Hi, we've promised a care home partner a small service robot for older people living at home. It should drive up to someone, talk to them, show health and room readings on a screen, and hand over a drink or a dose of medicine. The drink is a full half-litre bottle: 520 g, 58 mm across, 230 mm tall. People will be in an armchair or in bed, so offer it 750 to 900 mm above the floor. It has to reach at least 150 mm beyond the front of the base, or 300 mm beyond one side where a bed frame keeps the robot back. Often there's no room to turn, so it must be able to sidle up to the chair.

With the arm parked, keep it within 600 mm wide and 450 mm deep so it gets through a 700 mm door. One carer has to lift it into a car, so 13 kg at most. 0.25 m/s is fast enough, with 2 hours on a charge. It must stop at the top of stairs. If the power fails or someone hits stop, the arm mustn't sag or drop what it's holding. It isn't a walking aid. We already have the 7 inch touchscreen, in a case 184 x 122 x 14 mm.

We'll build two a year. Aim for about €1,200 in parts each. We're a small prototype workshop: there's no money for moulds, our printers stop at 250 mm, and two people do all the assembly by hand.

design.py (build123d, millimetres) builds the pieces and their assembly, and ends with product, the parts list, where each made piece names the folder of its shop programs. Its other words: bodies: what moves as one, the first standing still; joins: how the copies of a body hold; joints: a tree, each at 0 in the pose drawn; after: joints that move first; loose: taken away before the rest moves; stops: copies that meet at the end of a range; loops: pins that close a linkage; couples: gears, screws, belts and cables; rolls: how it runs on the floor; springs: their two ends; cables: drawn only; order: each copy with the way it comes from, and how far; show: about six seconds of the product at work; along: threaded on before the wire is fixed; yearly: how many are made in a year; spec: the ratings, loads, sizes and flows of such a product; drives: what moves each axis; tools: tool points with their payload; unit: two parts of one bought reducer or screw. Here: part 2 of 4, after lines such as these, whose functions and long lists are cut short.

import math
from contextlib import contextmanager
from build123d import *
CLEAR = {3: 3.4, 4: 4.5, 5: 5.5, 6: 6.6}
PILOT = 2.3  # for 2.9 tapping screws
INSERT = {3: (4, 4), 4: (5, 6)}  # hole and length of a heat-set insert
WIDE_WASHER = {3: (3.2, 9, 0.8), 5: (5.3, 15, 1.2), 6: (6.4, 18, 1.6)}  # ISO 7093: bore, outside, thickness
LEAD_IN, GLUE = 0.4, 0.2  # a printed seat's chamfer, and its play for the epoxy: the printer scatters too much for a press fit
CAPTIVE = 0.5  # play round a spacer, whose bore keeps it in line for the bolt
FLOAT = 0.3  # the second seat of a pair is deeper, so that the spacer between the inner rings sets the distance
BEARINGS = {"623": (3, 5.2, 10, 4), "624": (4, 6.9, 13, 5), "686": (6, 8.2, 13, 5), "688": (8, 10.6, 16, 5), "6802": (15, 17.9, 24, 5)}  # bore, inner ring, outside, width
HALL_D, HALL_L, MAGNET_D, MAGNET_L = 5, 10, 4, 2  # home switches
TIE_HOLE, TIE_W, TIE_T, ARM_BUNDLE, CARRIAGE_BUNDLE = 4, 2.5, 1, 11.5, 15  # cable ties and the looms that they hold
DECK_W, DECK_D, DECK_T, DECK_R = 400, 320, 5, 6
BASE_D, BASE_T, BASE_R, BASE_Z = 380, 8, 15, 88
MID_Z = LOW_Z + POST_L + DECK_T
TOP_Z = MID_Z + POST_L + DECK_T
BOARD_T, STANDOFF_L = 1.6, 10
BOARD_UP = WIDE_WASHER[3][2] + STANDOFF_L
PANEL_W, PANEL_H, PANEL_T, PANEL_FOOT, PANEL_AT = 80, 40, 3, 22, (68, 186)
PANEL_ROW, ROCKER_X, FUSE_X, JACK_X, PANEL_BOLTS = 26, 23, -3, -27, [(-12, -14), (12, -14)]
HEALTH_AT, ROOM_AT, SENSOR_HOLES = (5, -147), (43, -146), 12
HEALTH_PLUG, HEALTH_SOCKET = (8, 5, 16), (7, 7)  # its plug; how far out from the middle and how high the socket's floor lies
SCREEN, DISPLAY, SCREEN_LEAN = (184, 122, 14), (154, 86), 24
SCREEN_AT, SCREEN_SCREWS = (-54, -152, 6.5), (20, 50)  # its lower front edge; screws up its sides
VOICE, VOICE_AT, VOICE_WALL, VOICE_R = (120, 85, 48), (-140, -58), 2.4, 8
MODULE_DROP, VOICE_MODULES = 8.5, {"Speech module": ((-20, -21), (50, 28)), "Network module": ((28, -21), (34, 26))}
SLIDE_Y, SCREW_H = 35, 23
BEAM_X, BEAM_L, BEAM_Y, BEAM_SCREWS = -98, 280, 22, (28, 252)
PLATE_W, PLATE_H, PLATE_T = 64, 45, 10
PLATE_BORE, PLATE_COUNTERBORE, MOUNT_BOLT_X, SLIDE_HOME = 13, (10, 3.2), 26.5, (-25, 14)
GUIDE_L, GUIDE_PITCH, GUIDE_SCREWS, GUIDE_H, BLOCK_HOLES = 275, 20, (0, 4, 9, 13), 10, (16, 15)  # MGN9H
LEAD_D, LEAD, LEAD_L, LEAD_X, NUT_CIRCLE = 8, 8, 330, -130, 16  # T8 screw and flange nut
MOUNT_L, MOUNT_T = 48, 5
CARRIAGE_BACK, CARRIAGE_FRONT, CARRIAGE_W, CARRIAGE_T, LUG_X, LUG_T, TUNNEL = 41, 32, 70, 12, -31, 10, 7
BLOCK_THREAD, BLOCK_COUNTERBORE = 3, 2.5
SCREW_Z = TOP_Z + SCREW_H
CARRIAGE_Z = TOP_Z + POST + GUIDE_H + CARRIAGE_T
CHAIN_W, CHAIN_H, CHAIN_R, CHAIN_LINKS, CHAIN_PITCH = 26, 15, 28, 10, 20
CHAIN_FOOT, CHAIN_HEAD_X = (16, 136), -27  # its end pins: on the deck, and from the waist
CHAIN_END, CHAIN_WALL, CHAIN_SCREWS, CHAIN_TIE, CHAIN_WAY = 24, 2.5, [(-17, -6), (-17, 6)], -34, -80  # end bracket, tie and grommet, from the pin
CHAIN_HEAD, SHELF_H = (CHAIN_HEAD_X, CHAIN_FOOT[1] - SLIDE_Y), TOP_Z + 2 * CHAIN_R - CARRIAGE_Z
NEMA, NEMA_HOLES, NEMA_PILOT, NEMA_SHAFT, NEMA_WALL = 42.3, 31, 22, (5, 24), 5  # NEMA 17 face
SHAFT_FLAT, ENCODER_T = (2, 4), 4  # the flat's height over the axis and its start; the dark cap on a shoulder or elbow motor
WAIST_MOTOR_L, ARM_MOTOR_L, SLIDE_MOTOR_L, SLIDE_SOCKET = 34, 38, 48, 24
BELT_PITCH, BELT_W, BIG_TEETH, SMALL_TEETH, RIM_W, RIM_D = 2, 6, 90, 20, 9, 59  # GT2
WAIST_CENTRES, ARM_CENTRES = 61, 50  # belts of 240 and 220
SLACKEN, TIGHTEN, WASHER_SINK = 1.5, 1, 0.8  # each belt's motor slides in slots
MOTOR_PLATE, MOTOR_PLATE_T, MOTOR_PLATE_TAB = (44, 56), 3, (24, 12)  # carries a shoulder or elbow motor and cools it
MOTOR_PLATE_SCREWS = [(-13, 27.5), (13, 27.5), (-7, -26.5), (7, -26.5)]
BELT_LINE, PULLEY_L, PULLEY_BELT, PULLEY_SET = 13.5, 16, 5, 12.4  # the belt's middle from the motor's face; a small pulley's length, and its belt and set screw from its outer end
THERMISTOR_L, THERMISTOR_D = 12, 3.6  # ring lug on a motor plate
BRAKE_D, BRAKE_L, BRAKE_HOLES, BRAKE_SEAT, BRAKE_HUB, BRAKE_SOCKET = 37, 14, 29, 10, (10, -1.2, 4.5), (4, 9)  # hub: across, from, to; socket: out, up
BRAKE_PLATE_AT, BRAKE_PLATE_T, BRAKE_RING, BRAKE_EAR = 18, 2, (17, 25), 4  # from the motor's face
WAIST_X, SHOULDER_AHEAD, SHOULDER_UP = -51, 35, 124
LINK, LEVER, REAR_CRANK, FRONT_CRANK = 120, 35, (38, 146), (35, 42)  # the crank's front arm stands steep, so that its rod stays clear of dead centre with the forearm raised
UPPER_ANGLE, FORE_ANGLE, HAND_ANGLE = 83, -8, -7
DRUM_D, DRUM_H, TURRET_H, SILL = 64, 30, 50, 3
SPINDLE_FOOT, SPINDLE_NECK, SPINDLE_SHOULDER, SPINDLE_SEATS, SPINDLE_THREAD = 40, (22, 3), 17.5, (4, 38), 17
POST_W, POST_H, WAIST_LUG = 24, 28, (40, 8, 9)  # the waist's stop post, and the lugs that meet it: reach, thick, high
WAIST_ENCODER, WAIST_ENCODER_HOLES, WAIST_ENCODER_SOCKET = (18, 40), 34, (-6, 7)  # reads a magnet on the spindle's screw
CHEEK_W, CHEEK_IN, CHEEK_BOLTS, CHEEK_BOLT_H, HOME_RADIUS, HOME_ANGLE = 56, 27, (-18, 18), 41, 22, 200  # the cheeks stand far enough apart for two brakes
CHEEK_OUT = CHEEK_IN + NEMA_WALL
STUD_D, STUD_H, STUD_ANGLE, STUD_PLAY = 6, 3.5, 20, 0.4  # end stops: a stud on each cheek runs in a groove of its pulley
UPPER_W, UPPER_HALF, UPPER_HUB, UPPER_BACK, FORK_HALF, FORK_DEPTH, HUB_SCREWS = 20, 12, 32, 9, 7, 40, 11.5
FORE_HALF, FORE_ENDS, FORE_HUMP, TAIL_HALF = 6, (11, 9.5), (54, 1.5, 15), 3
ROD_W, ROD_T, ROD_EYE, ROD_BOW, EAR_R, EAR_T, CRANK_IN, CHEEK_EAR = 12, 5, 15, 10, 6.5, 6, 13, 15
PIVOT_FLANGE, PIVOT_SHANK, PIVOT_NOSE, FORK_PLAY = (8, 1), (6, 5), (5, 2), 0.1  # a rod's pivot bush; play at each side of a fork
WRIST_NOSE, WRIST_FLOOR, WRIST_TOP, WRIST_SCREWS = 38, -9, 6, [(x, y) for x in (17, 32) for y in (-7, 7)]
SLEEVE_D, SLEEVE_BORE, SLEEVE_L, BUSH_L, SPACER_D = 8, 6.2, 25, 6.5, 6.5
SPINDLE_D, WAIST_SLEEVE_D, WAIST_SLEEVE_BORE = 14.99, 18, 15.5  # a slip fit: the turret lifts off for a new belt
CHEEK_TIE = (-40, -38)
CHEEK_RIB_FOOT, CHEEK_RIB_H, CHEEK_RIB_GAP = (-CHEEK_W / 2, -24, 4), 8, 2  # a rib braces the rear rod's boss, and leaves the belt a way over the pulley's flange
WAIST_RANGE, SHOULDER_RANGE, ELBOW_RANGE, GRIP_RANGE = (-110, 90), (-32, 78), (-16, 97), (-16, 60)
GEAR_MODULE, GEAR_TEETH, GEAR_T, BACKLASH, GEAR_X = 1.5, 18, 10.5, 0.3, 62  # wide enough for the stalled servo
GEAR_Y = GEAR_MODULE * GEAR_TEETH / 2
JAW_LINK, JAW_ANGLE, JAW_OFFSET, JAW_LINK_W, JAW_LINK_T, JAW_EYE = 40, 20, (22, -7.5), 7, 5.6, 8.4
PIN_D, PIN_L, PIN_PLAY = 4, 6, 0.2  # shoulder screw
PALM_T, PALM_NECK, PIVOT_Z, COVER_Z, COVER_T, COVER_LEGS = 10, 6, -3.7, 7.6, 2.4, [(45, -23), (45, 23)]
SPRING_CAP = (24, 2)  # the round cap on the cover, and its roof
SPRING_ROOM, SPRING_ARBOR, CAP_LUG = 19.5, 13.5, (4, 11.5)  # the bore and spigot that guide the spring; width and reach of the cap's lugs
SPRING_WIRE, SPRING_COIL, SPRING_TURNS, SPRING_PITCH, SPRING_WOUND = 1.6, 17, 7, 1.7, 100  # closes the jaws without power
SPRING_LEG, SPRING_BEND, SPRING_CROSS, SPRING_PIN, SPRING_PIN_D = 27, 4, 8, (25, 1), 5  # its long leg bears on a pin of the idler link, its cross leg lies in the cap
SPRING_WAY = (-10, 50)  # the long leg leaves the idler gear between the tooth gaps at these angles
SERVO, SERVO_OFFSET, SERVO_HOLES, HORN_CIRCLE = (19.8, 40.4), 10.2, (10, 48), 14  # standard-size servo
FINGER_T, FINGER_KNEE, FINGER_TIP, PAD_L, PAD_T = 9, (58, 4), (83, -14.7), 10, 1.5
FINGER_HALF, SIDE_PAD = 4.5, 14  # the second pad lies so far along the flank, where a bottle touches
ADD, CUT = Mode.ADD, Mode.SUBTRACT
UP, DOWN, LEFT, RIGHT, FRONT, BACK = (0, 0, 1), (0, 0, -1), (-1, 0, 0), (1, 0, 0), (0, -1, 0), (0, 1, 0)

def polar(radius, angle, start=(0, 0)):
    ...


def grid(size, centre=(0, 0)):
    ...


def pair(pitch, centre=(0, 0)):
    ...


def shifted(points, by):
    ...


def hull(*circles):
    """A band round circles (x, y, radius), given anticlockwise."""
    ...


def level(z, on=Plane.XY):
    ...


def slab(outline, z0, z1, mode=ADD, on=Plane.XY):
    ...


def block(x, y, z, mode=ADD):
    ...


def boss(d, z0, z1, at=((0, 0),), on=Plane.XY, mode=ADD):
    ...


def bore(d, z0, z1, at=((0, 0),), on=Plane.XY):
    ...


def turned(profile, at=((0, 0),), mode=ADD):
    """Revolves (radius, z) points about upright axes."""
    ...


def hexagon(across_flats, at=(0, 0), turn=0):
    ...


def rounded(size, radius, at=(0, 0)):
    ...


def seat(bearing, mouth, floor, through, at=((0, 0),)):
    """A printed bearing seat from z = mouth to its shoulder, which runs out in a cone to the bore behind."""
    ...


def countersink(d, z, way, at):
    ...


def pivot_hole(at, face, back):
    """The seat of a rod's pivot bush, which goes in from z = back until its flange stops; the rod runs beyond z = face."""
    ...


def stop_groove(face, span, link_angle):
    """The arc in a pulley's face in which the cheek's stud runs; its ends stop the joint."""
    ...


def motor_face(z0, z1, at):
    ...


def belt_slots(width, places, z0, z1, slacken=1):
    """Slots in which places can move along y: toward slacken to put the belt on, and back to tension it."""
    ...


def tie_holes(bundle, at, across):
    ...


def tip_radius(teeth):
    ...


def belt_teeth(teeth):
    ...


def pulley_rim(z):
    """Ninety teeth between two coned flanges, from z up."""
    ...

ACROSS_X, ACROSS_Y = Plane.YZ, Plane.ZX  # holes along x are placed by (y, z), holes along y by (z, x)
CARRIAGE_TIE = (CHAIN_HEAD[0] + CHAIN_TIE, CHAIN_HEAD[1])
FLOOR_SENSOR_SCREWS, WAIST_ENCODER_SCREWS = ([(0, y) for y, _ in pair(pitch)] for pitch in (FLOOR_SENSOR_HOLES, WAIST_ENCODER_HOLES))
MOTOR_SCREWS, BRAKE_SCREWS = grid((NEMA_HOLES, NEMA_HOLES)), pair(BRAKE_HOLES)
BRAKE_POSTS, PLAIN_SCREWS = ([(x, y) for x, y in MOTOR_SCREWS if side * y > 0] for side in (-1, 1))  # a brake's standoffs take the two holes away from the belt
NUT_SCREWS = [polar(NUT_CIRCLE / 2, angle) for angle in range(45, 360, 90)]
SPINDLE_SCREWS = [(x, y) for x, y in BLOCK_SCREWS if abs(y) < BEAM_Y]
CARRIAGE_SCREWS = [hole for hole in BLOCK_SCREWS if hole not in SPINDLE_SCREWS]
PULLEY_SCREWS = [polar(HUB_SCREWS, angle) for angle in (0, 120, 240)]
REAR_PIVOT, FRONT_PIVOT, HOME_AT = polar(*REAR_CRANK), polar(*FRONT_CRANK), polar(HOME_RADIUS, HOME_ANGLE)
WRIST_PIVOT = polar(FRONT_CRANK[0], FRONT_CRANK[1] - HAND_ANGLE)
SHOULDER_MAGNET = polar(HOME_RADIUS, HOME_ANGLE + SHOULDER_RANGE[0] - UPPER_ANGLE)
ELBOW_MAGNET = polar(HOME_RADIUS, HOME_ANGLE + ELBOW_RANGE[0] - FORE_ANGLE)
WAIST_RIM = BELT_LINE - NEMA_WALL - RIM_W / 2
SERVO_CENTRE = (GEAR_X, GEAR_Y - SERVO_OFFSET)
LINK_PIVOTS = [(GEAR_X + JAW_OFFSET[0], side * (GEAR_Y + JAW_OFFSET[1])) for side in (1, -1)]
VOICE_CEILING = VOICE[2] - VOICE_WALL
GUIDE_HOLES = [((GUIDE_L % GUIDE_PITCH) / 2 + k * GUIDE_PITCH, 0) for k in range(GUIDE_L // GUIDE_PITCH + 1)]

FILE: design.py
def make_guide_rail():
    with BuildPart() as rail:
        block((0, GUIDE_L), (-4.5, 4.5), (0, 6.5))
        for side in (-1, 1):
            block((0, GUIDE_L), (side * 3.9, side * 4.5), (3.8, 5.2), CUT)
        bore(3.5, 0, 3, GUIDE_HOLES)
        bore(6, 3, 6.5, GUIDE_HOLES)
    return rail.part


def make_guide_block():
    with BuildPart() as runner:
        block((-20, 20), (-10, 10), (2, GUIDE_H))
        block((-20, 20), (-4.55, 4.55), (2, 6.7), CUT)
        for side in (-1, 1):
            block((-20, 20), (side * 3.92, side * 4.55), (3.82, 5.18))
        bore(3, GUIDE_H - BLOCK_THREAD, GUIDE_H, grid(BLOCK_HOLES))
    return runner.part


def t_nut(d):
    """Lies along x in a slot whose face is z = 0."""
    side = [(2.9, -0.8), (2.9, -1.8), (5, -1.8), (5, -3.3), (3.2, -5.1)]
    with BuildPart() as nut:
        with BuildSketch(ACROSS_X):
            Polygon(*side, *[(-y, z) for y, z in side[::-1]], align=None)
        extrude(amount=5, both=True)
        bore(d, -6, 0)
    return nut.part


def make_lead_screw():
    with BuildPart() as screw:
        boss(LEAD_D - 0.02, 0, LEAD_L)
        chamfer(screw.edges().filter_by(GeomType.CIRCLE), 0.6)
    return screw.part


def make_lead_nut():
    """The flange lies on z = 0."""
    with BuildPart() as nut:
        turned([(LEAD_D / 2 + 0.03, 5), (5.1, 5), (5.1, 3.5), (11, 3.5), (11, 0), (5.1, 0), (5.1, -LUG_T), (LEAD_D / 2 + 0.03, -LUG_T)])
        bore(3.5, 0, 3.5, NUT_SCREWS)
    return nut.part


def make_lock_collar():
    with BuildPart() as collar:
        turned([(LEAD_D / 2, 0), (5, 0), (5, 1), (7, 1), (7, 8), (LEAD_D / 2, 8)])
        bore(3, 0, 7, [(4.5, 0)], ACROSS_Y)
    return collar.part


def make_coupling():
    with BuildPart() as coupling:
        turned([(LEAD_D / 2, 0), (9.5, 0), (9.5, 25), (NEMA_SHAFT[0] / 2, 25), (NEMA_SHAFT[0] / 2, 12), (LEAD_D / 2, 12)])
        bore(3, 0, 9.5, [(4, 0), (21, 0)], ACROSS_Y)
    return coupling.part


def make_carriage():
    """Its top is z = 0, with the waist on the z axis."""
    axis = SCREW_Z - CARRIAGE_Z
    with BuildPart() as carriage:
        slab(rounded((CARRIAGE_BACK + CARRIAGE_FRONT, CARRIAGE_W), 4, ((CARRIAGE_FRONT - CARRIAGE_BACK) / 2, 0)), -CARRIAGE_T, 0)
        slab(rounded((NEMA + 4, WAIST_CENTRES + 8), 5, (0, WAIST_CENTRES / 2 + 19)), -NEMA_WALL, 0)
        block((-CARRIAGE_BACK, CARRIAGE_FRONT), (-11.5, 11.5), (-CARRIAGE_T, -TUNNEL), CUT)
        block((LUG_X, LUG_X + LUG_T), (-11.5, 11.5), (axis, -TUNNEL))
        boss(23, LUG_X, LUG_X + LUG_T, [(0, axis)], ACROSS_X)
        bore(10.5, LUG_X, LUG_X + LUG_T, [(0, axis)], ACROSS_X)
        bore(PILOT, LUG_X, LUG_X + LUG_T, shifted(NUT_SCREWS, (0, axis)), ACROSS_X)
        block((-CARRIAGE_BACK, -DRUM_D / 2 - 2), (-POST_W / 2, POST_W / 2), (0, POST_H))
        bore(MAGNET_D + GLUE, -CARRIAGE_BACK, MAGNET_L - CARRIAGE_BACK, [(-SLIDE_HOME[0], axis + SLIDE_HOME[1])], ACROSS_X)
        r = SPINDLE_FOOT / 2 + 0.2
        turned([(0, 0), (r + LEAD_IN, 0), (r, -LEAD_IN), (r, -CARRIAGE_T), (0, -CARRIAGE_T)], mode=CUT)
        bore(CLEAR[3], -CARRIAGE_T, 0, CARRIAGE_SCREWS)
        bore(6.2, -BLOCK_COUNTERBORE, 0, CARRIAGE_SCREWS)
        x, lane = CHAIN_HEAD[0], CHAIN_HEAD[1] - CHAIN_W / 2  # shelf for the cable chain, on a riser beside its lane
        block((x - 18, 0), (lane - 14, lane - 4), (-NEMA_WALL, 0))
        block((x - 18, x), (lane - 14, lane - 4), (0, SHELF_H))
        slab(rounded((6 - CHAIN_TIE, CHAIN_W + 14), 2, (x + CHAIN_TIE / 2 - 3, CHAIN_HEAD[1] - 7)), SHELF_H - DECK_T, SHELF_H)
        bore(CLEAR[3], SHELF_H - DECK_T, SHELF_H, shifted(CHAIN_SCREWS, CHAIN_HEAD))
        bore(TIE_HOLE, SHELF_H - DECK_T, SHELF_H, tie_holes(CARRIAGE_BUNDLE, CARRIAGE_TIE, 90))
        screws = grid((NEMA_HOLES, NEMA_HOLES), (0, WAIST_CENTRES))
        belt_slots(NEMA_PILOT + 0.3, [(0, WAIST_CENTRES)], -NEMA_WALL, 0, -1)
        belt_slots(CLEAR[3], screws, -NEMA_WALL, 0, -1)
        belt_slots(WIDE_WASHER[3][1] + 0.5, screws, -WASHER_SINK, 0, -1)
    return carriage.part


# Steppers: the face is z = 0, the shaft points up, the socket along y

def motor_section(corner):
    with BuildSketch() as section:
        Rectangle(NEMA, NEMA)
        chamfer(section.vertices(), corner)
    return section.sketch


def motor_front():
    boss(NEMA_PILOT, 0, 2)
    bore(3, -4.5, 0, MOTOR_SCREWS)


def motor_socket(z):
    block((-8, 8), (NEMA / 2, NEMA / 2 + 4), (z - 4, z + 4))
    block((-6.5, 6.5), (NEMA / 2, NEMA / 2 + 4), (z - 2.5, z + 2.5), CUT)


BELL = 8


def make_stepper_front():
    with BuildPart() as bell:
        slab(motor_section(4), -BELL, 0)
        motor_front()
        bore(NEMA_SHAFT[0] + 0.04, -BELL, 2)
    return bell.part


def make_stepper_stator():
    with BuildPart() as stack:
        slab(motor_section(6), BELL - ARM_MOTOR_L, -BELL)
        bore(25.4, BELL - ARM_MOTOR_L, -BELL)
    return stack.part


def make_stepper_back():
    with BuildPart() as bell:
        slab(motor_section(4), -ARM_MOTOR_L, BELL - ARM_MOTOR_L)
        motor_socket(BELL / 2 - ARM_MOTOR_L)
        bore(NEMA_SHAFT[0] + 0.04, -ARM_MOTOR_L, BELL - ARM_MOTOR_L)
    return bell.part


def make_stepper_encoder():
    """Reads a magnet on the shaft's rear end; its lead leaves beside the motor's socket."""
    with BuildPart() as cap:
        slab(motor_section(4), -ARM_MOTOR_L - ENCODER_T, -ARM_MOTOR_L)
        chamfer(cap.faces().sort_by(Axis.Z)[0].edges(), 0.8)
        bore(5.5, -ARM_MOTOR_L - ENCODER_T, -ARM_MOTOR_L - ENCODER_T / 2, MOTOR_SCREWS)
    return cap.part


def rotor(length):
    with BuildPart() as shaft:
        boss(NEMA_SHAFT[0] - 0.01, 1.5 - length, NEMA_SHAFT[1])
        boss(25, BELL + 0.1 - length, -BELL - 0.1)
        block((-3, 3), (SHAFT_FLAT[0], 3), (SHAFT_FLAT[1], NEMA_SHAFT[1]), CUT)
    return shaft.part


def make_stepper_rotor():
    return rotor(ARM_MOTOR_L)


def stepper_case(length, socket_z):
    with BuildPart() as motor:
        slab(motor_section(4), -length, 0)
        motor_front()
        motor_socket(socket_z)
        bore(NEMA_SHAFT[0] + 0.04, -length, 2)
        bore(25.4, BELL - length, -BELL)
    return motor.part


def make_waist_motor():
    return stepper_case(WAIST_MOTOR_L, BELL / 2 - WAIST_MOTOR_L)


def make_waist_rotor():
    return rotor(WAIST_MOTOR_L)


def make_slide_motor():
    return stepper_case(SLIDE_MOTOR_L, -SLIDE_SOCKET)


def make_slide_rotor():
    return rotor(SLIDE_MOTOR_L)


def make_motor_plate():
    """About the motor's axis, with y toward the large pulley; its slots are clamped from outside once the belt is taut."""
    low = -MOTOR_PLATE[0] / 2
    with BuildPart() as plate:
        with BuildSketch() as outline:
            with Locations((0, low)):
                Rectangle(*MOTOR_PLATE, align=(Align.CENTER, Align.MIN))
                Rectangle(*MOTOR_PLATE_TAB, align=(Align.CENTER, Align.MAX))
            fillet(outline.vertices(), 3)
        extrude(amount=MOTOR_PLATE_T)
        motor_face(0, MOTOR_PLATE_T, (0, 0))
        belt_slots(CLEAR[3], MOTOR_PLATE_SCREWS, 0, MOTOR_PLATE_T, -1)
    return plate.part


def make_motor_plug():
    with BuildPart() as plug:
        block((-6.52, 6.52), (-2.5, 2.5), (0, 5))
        block((-7, 7), (-3, 3), (5, 7))
    return plug.part


def make_motor_pulley():
    """z runs from its outer end to its hub, which faces the motor."""
    flange = 1.3
    with BuildPart() as pulley:
        boss(16, 0, flange)
        slab(belt_teeth(SMALL_TEETH), flange, 2 * PULLEY_BELT - flange)
        boss(16, 2 * PULLEY_BELT - flange, PULLEY_L)
        bore(NEMA_SHAFT[0], 0, PULLEY_L)
        bore(3, 0, 8, [(PULLEY_SET, 0)], ACROSS_Y)
    return pulley.part


def make_thermistor():
    """A ring lug whose barrel points along x."""
    with BuildPart() as lug:
        slab(hull((0, 0, 3.5), (THERMISTOR_L - 2, 0, 1.5)), 0, 0.5)
        boss(THERMISTOR_D, THERMISTOR_L / 3, THERMISTOR_L, [(0, THERMISTOR_D / 2 + 0.2)], ACROSS_X)
        bore(3.2, 0, 0.5)
    return lug.part


def make_brake_plate():
    """About the motor's axis, with y toward the large pulley. The small pulley's end lies in its hole."""
    (left, right), (post_left, post_right) = BRAKE_SCREWS, BRAKE_POSTS
    with BuildPart() as plate:
        slab(hull((*post_left, BRAKE_EAR), (*post_right, BRAKE_EAR), (*right, BRAKE_EAR), (0, 0, BRAKE_RING[1] / 2), (*left, BRAKE_EAR)), 0, BRAKE_PLATE_T)
        bore(BRAKE_RING[0], 0, BRAKE_PLATE_T)
        bore(CLEAR[3], 0, BRAKE_PLATE_T, BRAKE_POSTS)
        bore(3, 0, BRAKE_PLATE_T, BRAKE_SCREWS)
    return plate.part


def make_brake():
    """Stands on z = 0, with its socket along x."""
    out, up = BRAKE_SOCKET
    with BuildPart() as brake:
        boss(BRAKE_D, 0, BRAKE_L)
        chamfer(brake.faces().sort_by(Axis.Z)[-1].edges(), 0.5)
        block((BRAKE_D / 2 - 1, BRAKE_D / 2 + out), (-3, 3), (up - 2.5, up + 2.5))
        bore(BRAKE_HUB[0] + 1, 0, BRAKE_L)
        bore(24.6, 1.4, 3.6)  # for the friction disc
        bore(3.2, 0, BRAKE_SEAT, BRAKE_SCREWS)
        bore(6, BRAKE_SEAT, BRAKE_L, BRAKE_SCREWS)
    return brake.part


def make_brake_rotor():
    """Friction disc and hub; the bore has the shaft's flat, toward y."""
    with BuildPart() as disc:
        boss(*BRAKE_HUB)
        boss(24, 1.5, 3.5)
        with BuildSketch(level(BRAKE_HUB[1])):
            Circle(NEMA_SHAFT[0] / 2)
            with Locations((0, SHAFT_FLAT[0])):
                Rectangle(NEMA_SHAFT[0], 1, align=(Align.CENTER, Align.MIN), mode=CUT)
        extrude(amount=BRAKE_HUB[2] - BRAKE_HUB[1], mode=CUT)
    return disc.part


def belt(centres):
    """Round the large pulley at the origin and the small one on x; teeth drawn on the free runs."""
    large, small, back = tip_radius(BIG_TEETH), tip_radius(SMALL_TEETH), 0.7
    angle = math.degrees(math.acos((large - small) / centres))
    run = math.sqrt(centres ** 2 - (large - small) ** 2)
    with BuildPart() as band:
        with BuildSketch():
            add(hull((0, 0, large + back), (centres, 0, small + back)))
            add(hull((0, 0, large), (centres, 0, small)), mode=CUT)
            with Locations(*[polar(along, side * (angle - 90), polar(large - 0.1, side * angle)) for side in (-1, 1) for along in range(8, int(run) - 3, BELT_PITCH)]):
                Circle(0.6)
        extrude(amount=BELT_W / 2, both=True)
    return band.part


def make_waist_belt():
    return belt(WAIST_CENTRES)


def make_arm_belt():
    return belt(ARM_CENTRES)


# Waist: z = 0 is the top of the carriage

SPINDLE_TOP = SPINDLE_SEATS[1] + BEARINGS["6802"][3] - 0.5
WAIST_SLEEVE_L = SPINDLE_SEATS[1] - SPINDLE_SEATS[0] - BEARINGS["6802"][3]
SPINDLE_OUTLINE = [(SPINDLE_FOOT / 2 - 0.5, -CARRIAGE_T), (SPINDLE_FOOT / 2, 0.5 - CARRIAGE_T), (SPINDLE_FOOT / 2, -BLOCK_COUNTERBORE), (SPINDLE_NECK[0] / 2, -BLOCK_COUNTERBORE),
                   (SPINDLE_NECK[0] / 2, SPINDLE_NECK[1]), (SPINDLE_SHOULDER / 2, SPINDLE_NECK[1]), (SPINDLE_SHOULDER / 2, SPINDLE_SEATS[0]),
                   (SPINDLE_D / 2, SPINDLE_SEATS[0]), (SPINDLE_D / 2, SPINDLE_TOP - 0.5), (SPINDLE_D / 2 - 0.5, SPINDLE_TOP)]


def make_waist_spindle():
    """Its foot passes through the carriage and is screwed from above to both steel guide blocks, so no plastic carries the arm."""
    end = SPINDLE_TOP - SPINDLE_THREAD
    with BuildPart() as spindle:
        turned(SPINDLE_OUTLINE + [(3, SPINDLE_TOP), (3, end), (2.5, end), (2.5, end - 3), (0, end - 4.5), (0, -CARRIAGE_T)])
        bore(CLEAR[3], -CARRIAGE_T, -BLOCK_COUNTERBORE, SPINDLE_SCREWS)
    return spindle.part


def make_waist_sleeve():
    """Carries the top screw's pull from one inner ring to the other."""
    with BuildPart() as sleeve:
        boss(WAIST_SLEEVE_D, 0, WAIST_SLEEVE_L)
        bore(WAIST_SLEEVE_BORE, 0, WAIST_SLEEVE_L)
    return sleeve.part


def make_turret():
    front, drum = SHOULDER_AHEAD + CHEEK_W / 2, WAIST_RIM + RIM_W
    with BuildPart() as turret:
        pulley_rim(WAIST_RIM)
        turned([(0, drum), (RIM_D / 2, drum), (DRUM_D / 2, drum + 3), (DRUM_D / 2, DRUM_H - 1.5), (DRUM_D / 2 - 1.5, DRUM_H), (0, DRUM_H)])
        with BuildSketch(level(DRUM_H)):
            Circle(CHEEK_IN)
            Rectangle(front, 2 * CHEEK_IN, align=(Align.MIN, Align.CENTER))
        extrude(amount=TURRET_H - DRUM_H)
        block((front - CHEEK_W, front), (-CHEEK_OUT, CHEEK_OUT), (DRUM_H, DRUM_H + SILL))
        reach, thick, high = WAIST_LUG
        with BuildSketch(level(POST_H - high)):
            for end, side in zip(WAIST_RANGE, (1, -1)):
                with Locations(Rot(0, 0, 180 - end) * Pos(reach / 2, side * (POST_W + thick) / 2)):
                    Rectangle(reach, thick)
            Circle(reach, mode=Mode.INTERSECT)
        extrude(amount=high)
        bore(WAIST_SLEEVE_D + CAPTIVE, WAIST_RIM, TURRET_H)
        seat("6802", WAIST_RIM, SPINDLE_SEATS[0] + BEARINGS["6802"][3], 21)
        seat("6802", TURRET_H, SPINDLE_SEATS[1] - FLOAT, 21)
        for side in (-1, 1):
            bore(INSERT[4][0], side * CHEEK_IN, side * (CHEEK_IN - INSERT[4][1] - 2), [(CHEEK_BOLT_H, SHOULDER_AHEAD + x) for x in CHEEK_BOLTS], ACROSS_Y)
        bore(PILOT, TURRET_H - 9, TURRET_H, WAIST_ENCODER_SCREWS)
    return turret.part


def make_waist_encoder():
    """Lies on z = 0, with its chip underneath."""
    x, high = WAIST_ENCODER_SOCKET
    with BuildPart() as module:
        slab(rounded(WAIST_ENCODER, 2), 0, BOARD_T)
        block((-2.5, 2.5), (-2, 2), (-1, 0))
        block((x - 2.2, x + 2.2), (-5, 5), (BOARD_T, high))
        bore(3.2, 0, BOARD_T, WAIST_ENCODER_SCREWS)
    return module.part


# Arm: each link is drawn from the side about its own pivot, with z across the arm toward the front

def cheek(side):
    """The wall that carries a motor plate and one end of the shoulder bolt."""
    inside, outside, foot = side * CHEEK_IN, side * CHEEK_OUT, DRUM_H + SILL - SHOULDER_UP
    with BuildSketch(level(inside), mode=Mode.PRIVATE) as outline:
        Circle(CHEEK_W / 2)
        Rectangle(CHEEK_W, -foot, align=(Align.CENTER, Align.MAX))
    extrude(outline.sketch, amount=outside - inside, dir=UP)
    r = (SLEEVE_D + GLUE) / 2  # for the bush that carries the bolt's pull through the wall
    turned([(0, inside), (r, inside), (r, outside - side * LEAD_IN), (r + LEAD_IN, outside), (0, outside)], mode=CUT)
    bore(HALL_D + GLUE, inside, outside, [HOME_AT])
    bore(CLEAR[4], inside, outside, [(x, CHEEK_BOLT_H - SHOULDER_UP) for x in CHEEK_BOLTS])
    motor, tip = (0, -ARM_CENTRES), inside - side * STUD_H
    belt_slots(NEMA_PILOT + 0.3, [motor], inside, outside)
    belt_slots(BUTTON_HEAD[3][0] + 0.7, grid((NEMA_HOLES, NEMA_HOLES), motor), inside, outside)
    bore(INSERT[3][0], inside, outside, shifted(MOTOR_PLATE_SCREWS, motor))
    turned([(0, inside), (STUD_D / 2, inside), (STUD_D / 2, tip + side * LEAD_IN), (STUD_D / 2 - LEAD_IN, tip), (0, tip)], [polar(HOME_RADIUS, STUD_ANGLE)])


def make_near_cheek():
    ear = (*REAR_PIVOT, CHEEK_EAR / 2 + 0.5)
    with BuildPart() as wall:
        slab(hull(ear, CHEEK_RIB_FOOT), CHEEK_IN - CHEEK_RIB_H, CHEEK_IN)
        bore(RIM_D + 2 * CHEEK_RIB_GAP, CHEEK_IN - CHEEK_RIB_H, CHEEK_IN)
        slab(hull(ear, CHEEK_RIB_FOOT, (-14, 9, 12)), CHEEK_IN, CHEEK_OUT)
        cheek(1)
        boss(CHEEK_EAR, CRANK_IN, CHEEK_IN, [REAR_PIVOT])
        pivot_hole(REAR_PIVOT, CRANK_IN, CHEEK_OUT)
    return wall.part


def make_far_cheek():
    with BuildPart() as wall:
        slab(rounded((28, 14), 3, (CHEEK_TIE[0] + 2, CHEEK_TIE[1])), -CHEEK_OUT, -CHEEK_IN)
        cheek(-1)
        bore(TIE_HOLE, -CHEEK_OUT, -CHEEK_IN, tie_holes(ARM_BUNDLE, CHEEK_TIE, 0))
    return wall.part


PULLEY_FACE = CHEEK_IN - 1


def make_shoulder_pulley():
    with BuildPart() as pulley:
        pulley_rim(PULLEY_FACE - RIM_W)
        boss(UPPER_HUB, UPPER_HALF, PULLEY_FACE - RIM_W)
        bore(SLEEVE_D + CAPTIVE, UPPER_HALF, PULLEY_FACE)
        stop_groove(PULLEY_FACE, SHOULDER_RANGE, UPPER_ANGLE)
        seat("686", PULLEY_FACE, PULLEY_FACE - BEARINGS["686"][3] - FLOAT, 10)
        bore(CLEAR[3], UPPER_HALF, PULLEY_FACE, PULLEY_SCREWS)
        countersink(3, PULLEY_FACE, -1, PULLEY_SCREWS)
        bore(MAGNET_D + GLUE, PULLEY_FACE - MAGNET_L, PULLEY_FACE, [SHOULDER_MAGNET])
    return pulley.part


LEVER_FACE = -UPPER_BACK - 1
PIVOT_OUTLINE = [(PIVOT_NOSE[0] / 2 - 0.2, PIVOT_NOSE[1]), (PIVOT_NOSE[0] / 2, PIVOT_NOSE[1] - 0.2), (PIVOT_NOSE[0] / 2, 0.5), (PIVOT_SHANK[0] / 2, 0), (PIVOT_SHANK[0] / 2, -PIVOT_SHANK[1]),
                 (PIVOT_FLANGE[0] / 2, -PIVOT_SHANK[1]), (PIVOT_FLANGE[0] / 2, -PIVOT_SHANK[1] - PIVOT_FLANGE[1])]


def make_elbow_pulley():
    pin, width = (-LEVER, 0), BEARINGS["686"][3]
    with BuildPart() as pulley:
        pulley_rim(-PULLEY_FACE)
        boss(RIM_D, RIM_W - PULLEY_FACE, LEVER_FACE)
        slab(hull((*pin, EAR_R), (-14, 0, 14)), RIM_W - PULLEY_FACE, LEVER_FACE)
        bore(SLEEVE_D + CAPTIVE, -PULLEY_FACE, LEVER_FACE)
        seat("686", LEVER_FACE, LEVER_FACE - width, 11.4)
        seat("686", -PULLEY_FACE, width + FLOAT - PULLEY_FACE, 11.4)
        pivot_hole(pin, LEVER_FACE, RIM_W - PULLEY_FACE)
        stop_groove(-PULLEY_FACE, ELBOW_RANGE, FORE_ANGLE)
        bore(MAGNET_D + GLUE, -PULLEY_FACE, MAGNET_L - PULLEY_FACE, [ELBOW_MAGNET])
    return pulley.part


def fork(at):
    """Coned pads inside a fork, which lead the forearm in; its M4 bolt draws them on to the inner rings."""
    for side in (-1, 1):
        turned([(0, side * (FORE_HALF + FORK_PLAY)), (3.4, side * (FORE_HALF + FORK_PLAY)), (5, side * FORK_HALF), (0, side * FORK_HALF)], [at])
    bore(4.2, -UPPER_HALF, UPPER_HALF, [at])


def make_pivot_bush():
    """Bonded in a printed ear whose face is z = 0; a rod's screw clamps its bearing on the nose, metal to metal."""
    with BuildPart() as bush:
        turned(PIVOT_OUTLINE + [(1.5, PIVOT_OUTLINE[-1][1]), (1.5, PIVOT_NOSE[1])])
    return bush.part


def make_upper_arm():
    with BuildPart() as arm:
        with BuildSketch() as outline:
            Circle(UPPER_HUB / 2)
            with Locations((LINK / 2, 0)):
                SlotCenterToCenter(LINK, UPPER_W)
            fillet(outline.vertices().filter_by_position(Axis.X, 1, UPPER_HUB / 2 - 1), 10)
        extrude(amount=UPPER_HALF, both=True)
        with BuildSketch(Plane.XZ):
            step = LEVER + EAR_R + 3
            Polygon((-UPPER_HUB, -UPPER_BACK), (-UPPER_HUB, -UPPER_HALF), (step + 6, -UPPER_HALF), (step, -UPPER_BACK), align=None)
            with Locations((LINK, 0)):
                RectangleRounded(2 * FORK_DEPTH, 2 * FORK_HALF, 3)
        extrude(amount=UPPER_HUB, both=True, mode=CUT)
        fork((LINK, 0))
        bore(SLEEVE_D + CAPTIVE, -UPPER_BACK, UPPER_HALF)
        seat("686", -UPPER_BACK, BEARINGS["686"][3] - UPPER_BACK, 10)
        bore(INSERT[3][0], UPPER_HALF - 8, UPPER_HALF, PULLEY_SCREWS)
    return arm.part


def make_shoulder_sleeve():
    with BuildPart() as sleeve:
        boss(SLEEVE_D, 0, SLEEVE_L)
        bore(SLEEVE_BORE, 0, SLEEVE_L)
    return sleeve.part


def make_forearm():
    elbow, wrist, ends = (0, 0, FORE_ENDS[0]), (LINK, 0, FORE_ENDS[1]), [(0, 0), (LINK, 0)]
    with BuildPart() as arm:
        slab(hull(elbow, wrist), -FORE_HALF, FORE_HALF)
        slab(hull((FORE_HUMP[0] - 28, 0, 8), FORE_HUMP), -FORE_HALF, FORE_HALF)
        slab(hull(FORE_HUMP, wrist), -FORE_HALF, FORE_HALF)
        slab(hull((-LEVER, 0, EAR_R), (0, 0, FORE_ENDS[0] - 1)), -TAIL_HALF, TAIL_HALF)
        bore(SPACER_D + CAPTIVE, -FORE_HALF, FORE_HALF, ends)
        seat("624", -FORE_HALF, BEARINGS["624"][3] - FORE_HALF, 11.4, ends)
        seat("624", FORE_HALF, FORE_HALF - BEARINGS["624"][3] - FLOAT, 11.4, ends)
        pivot_hole((-LEVER, 0), -TAIL_HALF, TAIL_HALF)
    return arm.part


def rod_eye(x, mouth):
    """An eye whose bearing goes in from z = mouth."""
    boss(ROD_EYE, 0, ROD_T, [(x, 0)])
    bore(8, 0, ROD_T, [(x, 0)])
    seat("623", mouth, abs(mouth - BEARINGS["623"][3]), 8, [(x, 0)])


def make_level_rod():
    with BuildPart() as rod:
        block((0, LINK), (-ROD_W / 2, ROD_W / 2), (0, ROD_T))
        rod_eye(0, ROD_T)
        rod_eye(LINK, ROD_T)
    return rod.part


def make_drive_rod():
    """Bowed to pass the hub of the upper arm."""
    with BuildPart() as rod:
        with BuildSketch():
            with BuildLine():
                FilletPolyline((0, 0), (LINK / 5, ROD_BOW), (LINK, 0), radius=40)
                offset(amount=ROD_W / 2 - 1)
            make_face()
        extrude(amount=ROD_T)
        rod_eye(0, ROD_T)
        rod_eye(LINK, 0)
    return rod.part


def make_bell_crank():
    face = CRANK_IN + EAR_T
    with BuildPart() as crank:
        slab(hull((0, 0, FORE_ENDS[1]), (*FRONT_PIVOT, EAR_R), (*REAR_PIVOT, EAR_R)), CRANK_IN, face)
        bore(11, CRANK_IN, face)
        seat("624", face, face - BEARINGS["624"][3], 11)
        pivot_hole(REAR_PIVOT, CRANK_IN, face)
        pivot_hole(FRONT_PIVOT, face, CRANK_IN)
    return crank.part

def make_wrist():
    face, throat, low = CRANK_IN + EAR_T, FORE_ENDS[1] + 2.5, WRIST_FLOOR + 2
    with BuildPart() as wrist:
        slab(hull((0, 0, -WRIST_FLOOR), (WRIST_NOSE - 2, low, 2), (WRIST_NOSE - 4, WRIST_TOP - 4, 4)), -UPPER_HALF, UPPER_HALF)
        block((-throat, throat), (WRIST_FLOOR, throat), (-FORK_HALF, FORK_HALF), CUT)
        slab(hull((throat + 2, low, 2), (WRIST_NOSE - 2, low, 2), (*WRIST_PIVOT, EAR_R)), UPPER_HALF, face)
        fork((0, 0))
        pivot_hole(WRIST_PIVOT, face, UPPER_HALF)
        bore(INSERT[3][0], WRIST_FLOOR, WRIST_FLOOR + 6, [(z, x) for x, z in WRIST_SCREWS], ACROSS_Y)
    return wrist.part


# Gripper

PALM_UNDER = WRIST_FLOOR - PALM_T


def make_palm():
    half, tongue = SERVO[0] / 2 + 0.2, FORE_ENDS[1] + 2.5
    near, far = (SERVO_CENTRE[1] + side * SERVO_HOLES[1] / 2 for side in (-1, 1))
    with BuildPart() as palm:
        with BuildSketch(level(PALM_UNDER)) as outline:
            add(rounded((GEAR_X - tongue, 2 * UPPER_HALF), 3, ((GEAR_X + tongue) / 2, 0)))
            add(hull((*COVER_LEGS[0], 4.5), (GEAR_X + 10, near, 5), (*LINK_PIVOTS[1], 5), (*LINK_PIVOTS[0], 5), (GEAR_X + 9, far, 5), (GEAR_X - 9, far, 5), (*COVER_LEGS[1], 4.5)))
            fillet(outline.vertices().filter_by_position(Axis.X, WRIST_NOSE, COVER_LEGS[0][0]).filter_by_position(Axis.Y, -UPPER_HALF - 1, UPPER_HALF + 1), PALM_NECK)
        extrude(amount=PALM_T)
        slab(hull((*LINK_PIVOTS[1], 4.5), (*LINK_PIVOTS[0], 4.5)), WRIST_FLOOR, PIVOT_Z)
        block((GEAR_X - half, GEAR_X + half), (SERVO_CENTRE[1] - SERVO[1] / 2 - 0.2, SERVO_CENTRE[1] + SERVO[1] / 2 + 0.2), (PALM_UNDER, WRIST_FLOOR), CUT)
        block((GEAR_X - half - 4, GEAR_X + half + 4), (-GEAR_Y - 5, 5 - GEAR_Y), (PALM_UNDER + 8, PIVOT_Z))  # bridge over the servo
        bore(INSERT[3][0], PALM_UNDER, PALM_UNDER + 6, grid(SERVO_HOLES, SERVO_CENTRE))
        bore(INSERT[3][0], PIVOT_Z - 6, PIVOT_Z, LINK_PIVOTS + [(GEAR_X, -GEAR_Y)])
        bore(CLEAR[3], PALM_UNDER, WRIST_FLOOR, COVER_LEGS + WRIST_SCREWS)
    return palm.part


def make_gear_cover():
    (wide, reach), top = CAP_LUG, COVER_Z + COVER_T
    with BuildPart() as cover:
        slab(hull((*COVER_LEGS[0], 4), (GEAR_X, -GEAR_Y, 15.5), (GEAR_X, GEAR_Y, 15.5), (*COVER_LEGS[1], 4)), COVER_Z, top)
        boss(8, WRIST_FLOOR, COVER_Z, COVER_LEGS)
        bore(SPRING_ROOM, COVER_Z, top, [(GEAR_X, -GEAR_Y)])
        block((GEAR_X - reach - GLUE, GEAR_X + reach + GLUE), (-GEAR_Y - (wide + GLUE) / 2, -GEAR_Y + (wide + GLUE) / 2), (COVER_Z, top), CUT)
        bore(INSERT[3][0], WRIST_FLOOR, WRIST_FLOOR + 6, COVER_LEGS)
    return cover.part


# The spring is drawn from its lower face, with its long leg along -y; SPRING_TURN lays that leg on the pin of the idler link
SPRING_R, SPRING_RISE = SPRING_COIL / 2, SPRING_TURNS * SPRING_PITCH
SPRING_HOOK = 90 + math.degrees(math.asin(SPRING_BEND / (SPRING_R - SPRING_BEND)))  # the bend that takes the cross leg through the axis
SPRING_TURN = math.degrees(math.atan2(*SPRING_PIN[::-1]) + math.acos((SPRING_R + (SPRING_WIRE + SPRING_PIN_D) / 2) / math.hypot(*SPRING_PIN)))
SPRING_FOOT = PIVOT_Z + PIN_PLAY + JAW_LINK_T
CROSS_ROOT = polar(SPRING_BEND, SPRING_HOOK, (SPRING_R - SPRING_BEND, 0))
CROSS_TIP = polar(SPRING_CROSS, SPRING_HOOK + 90, CROSS_ROOT)


def cross_leg(on):
    with BuildLine(on, mode=Mode.PRIVATE) as path:
        CenterArc((SPRING_R - SPRING_BEND, 0), SPRING_BEND, 0, SPRING_HOOK)
        Line(CROSS_ROOT, CROSS_TIP)
    return path.wire()


def make_grip_spring():
    """A right-hand torsion spring, which opening the jaws winds up."""
    r, half = SPRING_WIRE / 2, (SPRING_WIRE + 0.1) / 2
    with BuildPart() as spring:
        add(ring(SPRING_COIL - 2 * half, SPRING_COIL + 2 * half, r - half, r + SPRING_RISE + half))
        boss(SPRING_WIRE, -SPRING_LEG, 0, [(r, SPRING_R)], ACROSS_Y)
        with BuildSketch(Plane((SPRING_R, 0, r + SPRING_RISE), z_dir=BACK)):
            Circle(r)
        sweep(path=cross_leg(level(r + SPRING_RISE)))
    return spring.part


def make_spring_cap():
    """Stands on the gear cover at z = 0. It takes the spring's cross leg, is turned to wind it, and its lugs drop into the cover's notches."""
    (across, roof), (wide, reach) = SPRING_CAP, CAP_LUG
    ceiling = SPRING_FOOT + SPRING_RISE + SPRING_WIRE + PIN_PLAY - COVER_Z - COVER_T
    with BuildPart() as cap:
        boss(across, 0, ceiling + roof)
        chamfer(cap.faces().sort_by(Axis.Z)[-1].edges(), 1.5)
        block((-reach, reach), (-wide / 2, wide / 2), (-COVER_T, 0))
        bore(SPRING_ROOM, -COVER_T, ceiling)
        boss(SPRING_ARBOR, -COVER_T, ceiling)
        chamfer(cap.faces().filter_by(Axis.Z).sort_by_distance((0, 0, -COVER_T))[0].edges(), 0.8)
        with BuildSketch(mode=Mode.PRIVATE) as groove:
            SlotArc(CenterArc((SPRING_R - SPRING_BEND, 0), SPRING_BEND, 40, SPRING_HOOK - 40, mode=Mode.PRIVATE), SPRING_WIRE + 2 * PIN_PLAY)
            SlotCenterPoint(polar(SPRING_ARBOR / 6, SPRING_HOOK + 90), polar(SPRING_ARBOR / 2, SPRING_HOOK + 90), SPRING_WIRE + PIN_PLAY)
        slab(Rot(0, 0, SPRING_TURN - JAW_ANGLE) * groove.sketch, -COVER_T, ceiling, CUT)
    return cap.part


def make_servo():
    """The flange lies under z = 0, the output on the z axis."""
    centre = (0, -SERVO_OFFSET)
    with BuildPart() as case:
        slab(rounded(SERVO, 1.5, centre), -29, 7.5)
        slab(rounded((SERVO[0] - 1, 54), 1.5, centre), -2.5, 0)
        boss(13, 7.5, 9.5)
        bore(6, 3, 9.5)
        bore(4.2, -2.5, 0, grid(SERVO_HOLES, centre))
    return case.part


HORN_TOP = PIVOT_Z + PIN_PLAY - PALM_UNDER


def make_servo_horn():
    with BuildPart() as horn:
        turned([(0, 3.1), (2.95, 3.1), (2.95, 9.7), (4.5, 9.7), (4.5, HORN_TOP - 2.5), (10, HORN_TOP - 2.5), (10, HORN_TOP), (0, HORN_TOP)])
        bore(3, HORN_TOP - 2.5, HORN_TOP, [(0, y) for y, _ in pair(HORN_CIRCLE)])
    return horn.part


def gear(first_tooth):
    """Involute teeth, 20 degrees."""
    base, root, tip = GEAR_Y * math.cos(math.radians(20)), GEAR_Y - 1.25 * GEAR_MODULE, GEAR_Y + GEAR_MODULE

    def involute(r):
        pressure = math.acos(base / r)
        return math.degrees(math.tan(pressure) - pressure)

    def flank(r, centre, side):
        return polar(r, centre + side * (90 / GEAR_TEETH - math.degrees(BACKLASH / 4 / GEAR_Y) + involute(GEAR_Y) - involute(max(r, base))))

    with BuildSketch() as wheel:
        with BuildLine():
            for k in range(GEAR_TEETH):
                centre = first_tooth + k * 360 / GEAR_TEETH
                for side in (-1, 1):
                    Line(flank(root, centre, side), flank(base, centre, side))
                    ThreePointArc(*[flank(r, centre, side) for r in (base, GEAR_Y + 0.3, tip)])
                Line(flank(tip, centre, -1), flank(tip, centre, 1))
                Line(flank(root, centre, 1), flank(root, centre + 360 / GEAR_TEETH, -1))
        make_face()
    return wheel.sketch


def jaw_link():
    block((0, JAW_LINK), (-JAW_LINK_W / 2, JAW_LINK_W / 2), (0, JAW_LINK_T))
    boss(JAW_EYE, 0, JAW_LINK_T, [(0, 0), (JAW_LINK, 0)])
    bore(PIN_D + PIN_PLAY, 0, JAW_LINK_T, [(0, 0), (JAW_LINK, 0)])


def make_servo_gear_link():
    with BuildPart() as link:
        slab(gear(-90 - JAW_ANGLE), 0, GEAR_T)
        jaw_link()
        screws = [(0, y) for y, _ in pair(HORN_CIRCLE)]
        bore(CLEAR[3], 0, JAW_LINK_T, screws)
        bore(BUTTON_HEAD[3][0] + 0.7, JAW_LINK_T, GEAR_T, screws)
    return link.part


def make_idler_gear_link():
    with BuildPart() as link:
        slab(gear(90 + JAW_ANGLE + 180 / GEAR_TEETH), 0, GEAR_T)
        jaw_link()
        bore(SPRING_ROOM, JAW_LINK_T, GEAR_T)
        with BuildSketch(level(JAW_LINK_T)):  # the way out for the spring's leg, through teeth that never mesh
            Polygon((0, 0), *[polar(SPRING_LEG, angle) for angle in SPRING_WAY], align=None)
        extrude(amount=GEAR_T - JAW_LINK_T, mode=CUT)
        boss(SPRING_PIN_D, JAW_LINK_T, JAW_LINK_T + 2 * SPRING_WIRE, [SPRING_PIN])
    return link.part


def make_plain_link():
    with BuildPart() as link:
        jaw_link()
    return link.part


FLANK = ((JAW_OFFSET[0] + 6, JAW_OFFSET[1] - 1), (FINGER_KNEE[0] - 1, FINGER_KNEE[1] - FINGER_HALF))
FLANK_ANGLE = math.degrees(math.atan2(FLANK[1][1] - FLANK[0][1], FLANK[1][0] - FLANK[0][0]))


def make_finger():
    """From its knuckle, bent to close round a bottle; the other finger is the same, turned over."""
    knee, tip, half = FINGER_KNEE, FINGER_TIP, FINGER_HALF
    with BuildPart() as finger:
        with BuildSketch() as outline:
            Polygon((0, 0), JAW_OFFSET, *FLANK, (tip[0] - PAD_L - 1, tip[1]), tip, (tip[0], tip[1] + 6),
                    (knee[0] + 2, knee[1] + half), (0, half), align=None)
            fillet(outline.vertices().filter_by_position(Axis.X, knee[0] - 2, knee[0] + 3), 14)
            fillet(outline.vertices().group_by(Axis.X)[-1].sort_by(Axis.Y)[-1], 4)
            add(hull((0, 0, half), (*JAW_OFFSET, half), (JAW_OFFSET[0] + 20, 0, half - 1)))
        extrude(amount=FINGER_T / 2, both=True)
        bore(INSERT[3][0], -FINGER_T / 2, FINGER_T / 2, [(0, 0), JAW_OFFSET])
    return finger.part


def make_finger_pad():
    with BuildPart() as pad:
        slab(rounded((PAD_L, FINGER_T), 1), 0, PAD_T)
    return pad.part


# Standard parts

SOCKET_HEAD = {3: (5.5, 3, 2.5), 4: (7, 4, 3), 6: (10, 6, 5)}  # across, high, key
BUTTON_HEAD = {3: (5.7, 1.65, 2), 4: (7.6, 2.2, 2.5), 5: (9.5, 2.75, 3), 6: (10.5, 3.3, 4)}
NUT = {3: (5.5, 2.4, 4), 4: (7, 3.2, 5), 6: (10, 5.2, 7), 8: (13, 4, 4), 12: (18, 6, 6), 16: (20, 3, 3)}  # flats, hexagon, overall


def cap_screw(d, length):
    across, high, key = SOCKET_HEAD[d]
    with BuildPart() as screw:
        turned([(0, -length), (d / 2, -length), (d / 2, 0), (across / 2, 0), (across / 2, high - 0.3), (across / 2 - 0.3, high), (0, high)])
        slab(hexagon(key), high / 2, high, CUT)
    return screw.part


def button_screw(d, length):
    across, high, key = BUTTON_HEAD[d]
    with BuildPart() as screw:
        turned([(0, -length), (d / 2, -length), (d / 2, 0), (across / 2, 0), (across / 2, 0.2 * high), (0.38 * across, 0.7 * high), (0.24 * across, high), (0, high)])
        slab(hexagon(key), high / 3, high, CUT)
    return screw.part


def countersunk_screw(d, length):
    with BuildPart() as screw:
        turned([(0, -length), (d / 2, -length), (d / 2, -0.62 * d), (1.12 * d, 0), (0, 0)])
        slab(hexagon(BUTTON_HEAD[d][2]), -0.4 * d, 0, CUT)
    return screw.part


def set_screw(d, length):
    with BuildPart() as screw:
        turned([(0, -length), (0.38 * d, -length), (d / 2, 0.12 * d - length), (d / 2, 0), (0, 0)])
        slab(hexagon(d / 2), -1.5, 0, CUT)
    return screw.part


def tapping_screw(length):
    with BuildPart() as screw:
        turned([(0, -length), (0.3, -length), (1.45, 2.3 - length), (1.45, 0), (2.75, 0), (2.75, 1.4), (1.8, 2.4), (0, 2.4)])
    return screw.part


def make_shoulder_screw():
    """The shoulder stands on z = 0."""
    with BuildPart() as screw:
        turned([(0, -4), (1.5, -4), (1.5, 0), (PIN_D / 2, 0), (PIN_D / 2, PIN_L), (3.5, PIN_L), (3.5, PIN_L + 3), (0, PIN_L + 3)])
        slab(hexagon(2), PIN_L + 1, PIN_L + 3, CUT)
    return screw.part


def nut(d):
    flats, body, high = NUT[d]
    with BuildPart() as piece:
        slab(hexagon(flats), 0, body)
        boss(0.94 * flats, 0, high)
        bore(d, 0, high)
    return piece.part


def ring(inside, outside, z0, z1):
    with BuildPart() as piece:
        boss(outside, z0, z1)
        bore(inside, z0, z1)
    return piece.part


def wide_washer(d):
    inside, outside, thickness = WIDE_WASHER[d]
    return ring(inside, outside, 0, thickness)


def inner_ring(bearing):
    inside, shoulder, _, width = BEARINGS[bearing]
    return ring(inside, shoulder, 0, width)


def outer_ring(bearing):
    _, shoulder, outside, width = BEARINGS[bearing]
    return ring(shoulder + 0.4, outside, 0, width)


def pellet(d, length):
    with BuildPart() as piece:
        boss(d, 0, length)
    return piece.part


def make_standoff():
    with BuildPart() as standoff:
        slab(hexagon(5), 0, STANDOFF_L)
        bore(3, 0, STANDOFF_L)
    return standoff.part


def brake_standoff(wall):
    """Stands on z = 0, with its stud through a wall and 3 into the motor."""
    length = BRAKE_PLATE_AT - wall
    with BuildPart() as standoff:
        slab(hexagon(5), 0, length)
        boss(3, -wall - 3, 0)
        bore(3, length - 6, length)
    return standoff.part


# Where every copy goes, in the order of assembly

PLACES, BODIES, JOINS, STEPS = {}, {"frame": []}, [], [[]]
FLIP = Rot(180, 0, 0)


def numbers(vector):
    return [round(c, 4) + 0.0 for c in vector]


def z_of(place):
    return numbers(place.z_axis.direction)


def note(piece, place, body):
    PLACES.setdefault(piece, []).append(place)
    BODIES.setdefault(body, []).append(name := f"{piece}-{len(PLACES[piece])}")
    return name


def put(piece, places, body="frame", way=None, travel=30, join=None, **how):
    """Fits copies of a piece; they come from way, or else down their own z. join is (copy, kind)."""
    places = [places] if isinstance(places, Location) else places
    names = [note(piece, place, body) for place in places]
    STEPS[-1].append({"put": names, **(how or {"from": numbers(way or z_of(places[0])), "travel": travel})})
    JOINS.extend([name, *join] for name in names if join)
    return names[0]


def put_unit(parts, way, travel=40):
    """Fits the parts (piece, place, body) of one bought unit."""
    names = [note(*part) for part in parts]
    STEPS[-1].append({"put": names, "from": numbers(way), "travel": travel})
    return names


@contextmanager
def group(name, way, travel):
    STEPS.append([])
    yield
    steps = STEPS.pop()
    STEPS[-1] += [{"group": name, "steps": steps}, {"put": ["@" + name], "from": numbers(way), "travel": travel}]


def over(place, points, z=0, turn=Location()):
    return [place * Pos(x, y, z) * turn for x, y in points]


def facing(point, z, y=UP):
    return Plane(point, x_dir=Vector(y).cross(Vector(z)), z_dir=z).location


def side_view(point, out=0, angle=0):
    """A place in the plane of the arm: point is (x, z), out is toward the front."""
    return Pos(point[0], SLIDE_Y - out, point[1]) * Rot(90, 0, 0) * Rot(0, 0, angle)


FLOOR, RADIAL = Location(), Rot(-90, 0, 0)  # RADIAL turns z on to y
TURNTABLE = Pos(WAIST_X, SLIDE_Y, CARRIAGE_Z)
SHOULDER = (WAIST_X + SHOULDER_AHEAD, CARRIAGE_Z + SHOULDER_UP)
ELBOW = polar(LINK, UPPER_ANGLE, SHOULDER)
WRIST = polar(LINK, FORE_ANGLE, ELBOW)
LEVER_PIN, TAIL_PIN = (polar(-LEVER, FORE_ANGLE, at) for at in (SHOULDER, ELBOW))
CHEEK_PIN, CRANK_REAR = (polar(*REAR_CRANK, at) for at in (SHOULDER, ELBOW))
CRANK_FRONT, WRIST_PIN = (polar(*FRONT_CRANK, at) for at in (ELBOW, WRIST))
HAND = Pos(WRIST[0], SLIDE_Y, WRIST[1]) * Rot(0, -HAND_ANGLE, 0)
PLATES = [facing((BEAM_X - PLATE_T, SLIDE_Y, SCREW_Z), LEFT), facing((BEAM_X + BEAM_L + PLATE_T, SLIDE_Y, SCREW_Z), RIGHT)]
MOTORS = {"slide": PLATES[0] * Pos(0, 0, MOUNT_L) * Rot(0, 180, 0),
          "waist": TURNTABLE * Pos(0, WAIST_CENTRES, -NEMA_WALL) * Rot(0, 0, 90),
          "shoulder": facing((SHOULDER[0], SLIDE_Y - CHEEK_OUT - MOTOR_PLATE_T, SHOULDER[1] - ARM_CENTRES), BACK, LEFT),
          "elbow": facing((SHOULDER[0], SLIDE_Y + CHEEK_OUT + MOTOR_PLATE_T, SHOULDER[1] - ARM_CENTRES), FRONT, LEFT)}
PLUGS = {name: at * Pos(0, NEMA / 2, {"slide": -SLIDE_SOCKET, "waist": BELL / 2 - WAIST_MOTOR_L}.get(name, BELL / 2 - ARM_MOTOR_L)) * RADIAL for name, at in MOTORS.items()}
MOTOR_PLATES = {name: facing(MOTORS[name].position, way) for name, way in (("shoulder", BACK), ("elbow", FRONT))}
BRAKE_PLATES = {name: at * Pos(0, 0, BRAKE_PLATE_AT) for name, at in {"waist": MOTORS["waist"] * Rot(0, 0, 90), **MOTOR_PLATES}.items()}
BRAKES = {name: MOTORS[name] * Pos(0, 0, BRAKE_PLATE_AT + BRAKE_PLATE_T) * Rot(0, 0, 90) for name in BRAKE_PLATES}
THERMISTORS = {name: facing((at * Pos(*MOTOR_PLATE_SCREWS[k])).position, z_of(at * FLIP), way)
               for (name, at), k, way in zip(MOTOR_PLATES.items(), (3, 2), (DOWN, UP))}  # under the lower rear screw, barrel to the rear
HEALTH_PLUG_AT = facing((HEALTH_AT[0], HEALTH_AT[1] + HEALTH_SOCKET[0], MID_Z + HEALTH_SOCKET[1]), BACK)
CHAIN_ENDS = {"frame": Pos(*CHAIN_FOOT, TOP_Z), "carriage": TURNTABLE * Pos(*CHAIN_HEAD, SHELF_H)}
HOMES = {"slide": PLATES[0] * Pos(*SLIDE_HOME, -PLATE_T),
         "shoulder": side_view(shifted([HOME_AT], SHOULDER)[0], CHEEK_IN),
         "elbow": side_view(shifted([HOME_AT], SHOULDER)[0], -CHEEK_IN) * FLIP}
WHEELS = ["front left wheel", "front right wheel", "rear left wheel", "rear right wheel"]
TYRES = ["Right hand wheel", "Left hand wheel", "Left hand wheel", "Right hand wheel"]
SWITCHES = {x: facing((PANEL_AT[0] + x, PANEL_AT[1], BASE_Z + PANEL_ROW), BACK) for x in (ROCKER_X, FUSE_X, JACK_X)}
SCREEN_FACE = Pos(*SCREEN_AT[:2], TOP_Z + SCREEN_AT[2]) * Rot(90 - SCREEN_LEAN, 0, 0)
VOICE_LID = Pos(*VOICE_AT, TOP_Z + VOICE_CEILING - MODULE_DROP)


def bearing(size, place, shaft_body, housing_body, housing, join="glue"):
    _, outer = put_unit([(f"Inner ring {size}", place, shaft_body), (f"Outer ring {size}", place, housing_body)], z_of(place), 50)
    JOINS.append([outer, housing, join])


def through_bolts(points, z_head, z_nut, screw="Screw M4x16"):
    put(screw, over(FLOOR, points, z_head))
    put("Lock nut M4", over(FLOOR, points, z_nut, FLIP), travel=15)


def on_washers(piece, d, places, body="frame"):
    """Screws, nuts or standoffs that bear on plastic through wide washers."""
    put(f"Wide washer M{d}", places, body, travel=10)
    put(piece, [place * Pos(0, 0, WIDE_WASHER[d][2]) for place in places], body)


def deck_screws(points, z, turn=Location(), screw="Screw M5x16"):
    on_washers(screw, 5, over(FLOOR, points, z, turn))


def on_standoffs(piece, at, holes, z, deck_thickness):
    on_washers("Standoff", 3, over(FLOOR, grid(holes, at), z))
    on_washers({DECK_T: "Screw M3x10", BASE_T: "Screw M3x14"}[deck_thickness], 3, over(FLOOR, grid(holes, at), z - deck_thickness, FLIP))
    put(piece, Pos(*at, z + BOARD_UP))
    put("Screw M3x6", over(FLOOR, grid(holes, at), z + BOARD_UP + BOARD_T))


def fit_chain_end(body):
    at = CHAIN_ENDS[body]
    put("Chain end", at, body)
    put("Screw M3x14", over(at, CHAIN_SCREWS, CHAIN_WALL), body)
    on_washers("Lock nut M3", 3, over(at, CHAIN_SCREWS, -DECK_T, FLIP), body)


def pulley_and_plug(name, body, case):
    end = BELT_LINE + PULLEY_BELT
    put("Motor pulley", MOTORS[name] * Pos(0, 0, end) * Rot(0, 180, 0), f"{name} rotor", z_of(MOTORS[name]))
    put("Set screw M3x5", MOTORS[name] * Pos(0, SHAFT_FLAT[0] + 5, end - PULLEY_SET) * RADIAL, f"{name} rotor", travel=10)
    put("Motor plug", PLUGS[name], body, travel=10, join=(case, "press"))


def fit_brake(name, body):
    put("Brake plate", BRAKE_PLATES[name], body)
    put("Screw M3x6", over(BRAKE_PLATES[name], BRAKE_POSTS, BRAKE_PLATE_T), body)
    put_unit([("Brake", BRAKES[name], body), ("Brake rotor", BRAKES[name] * Rot(0, 0, -90), f"{name} rotor")], z_of(BRAKES[name]), 20)
    put("Cap screw M3x12", over(BRAKES[name], BRAKE_SCREWS, BRAKE_SEAT), body)


def fit_arm_motor(name):
    at, plate = MOTORS[name], MOTOR_PLATES[name]
    with group(f"{name} motor", z_of(at * FLIP), 40):
        *_, back, _ = put_unit([(f"Stepper {part}", at, "turret") for part in ("front", "stator", "encoder", "back")] + [("Stepper rotor", at, f"{name} rotor")], z_of(at * FLIP))
        pulley_and_plug(name, "turret", back)
        put("Motor plate", plate, "turret")
        put("Screw M3x6", over(plate, PLAIN_SCREWS, MOTOR_PLATE_T), "turret")
        put("Arm brake post", over(plate, BRAKE_POSTS, MOTOR_PLATE_T), "turret")
    screws = over(plate, MOTOR_PLATE_SCREWS, 0, FLIP)
    put("Thermistor", THERMISTORS[name], "turret", travel=10)
    put("Washer M3", [place for place in screws if (place.position - THERMISTORS[name].position).length > 1], "turret", travel=10)
    put("Screw M3x8", [place * Pos(0, 0, 0.5) for place in screws], "turret")
    fit_brake(name, "turret")
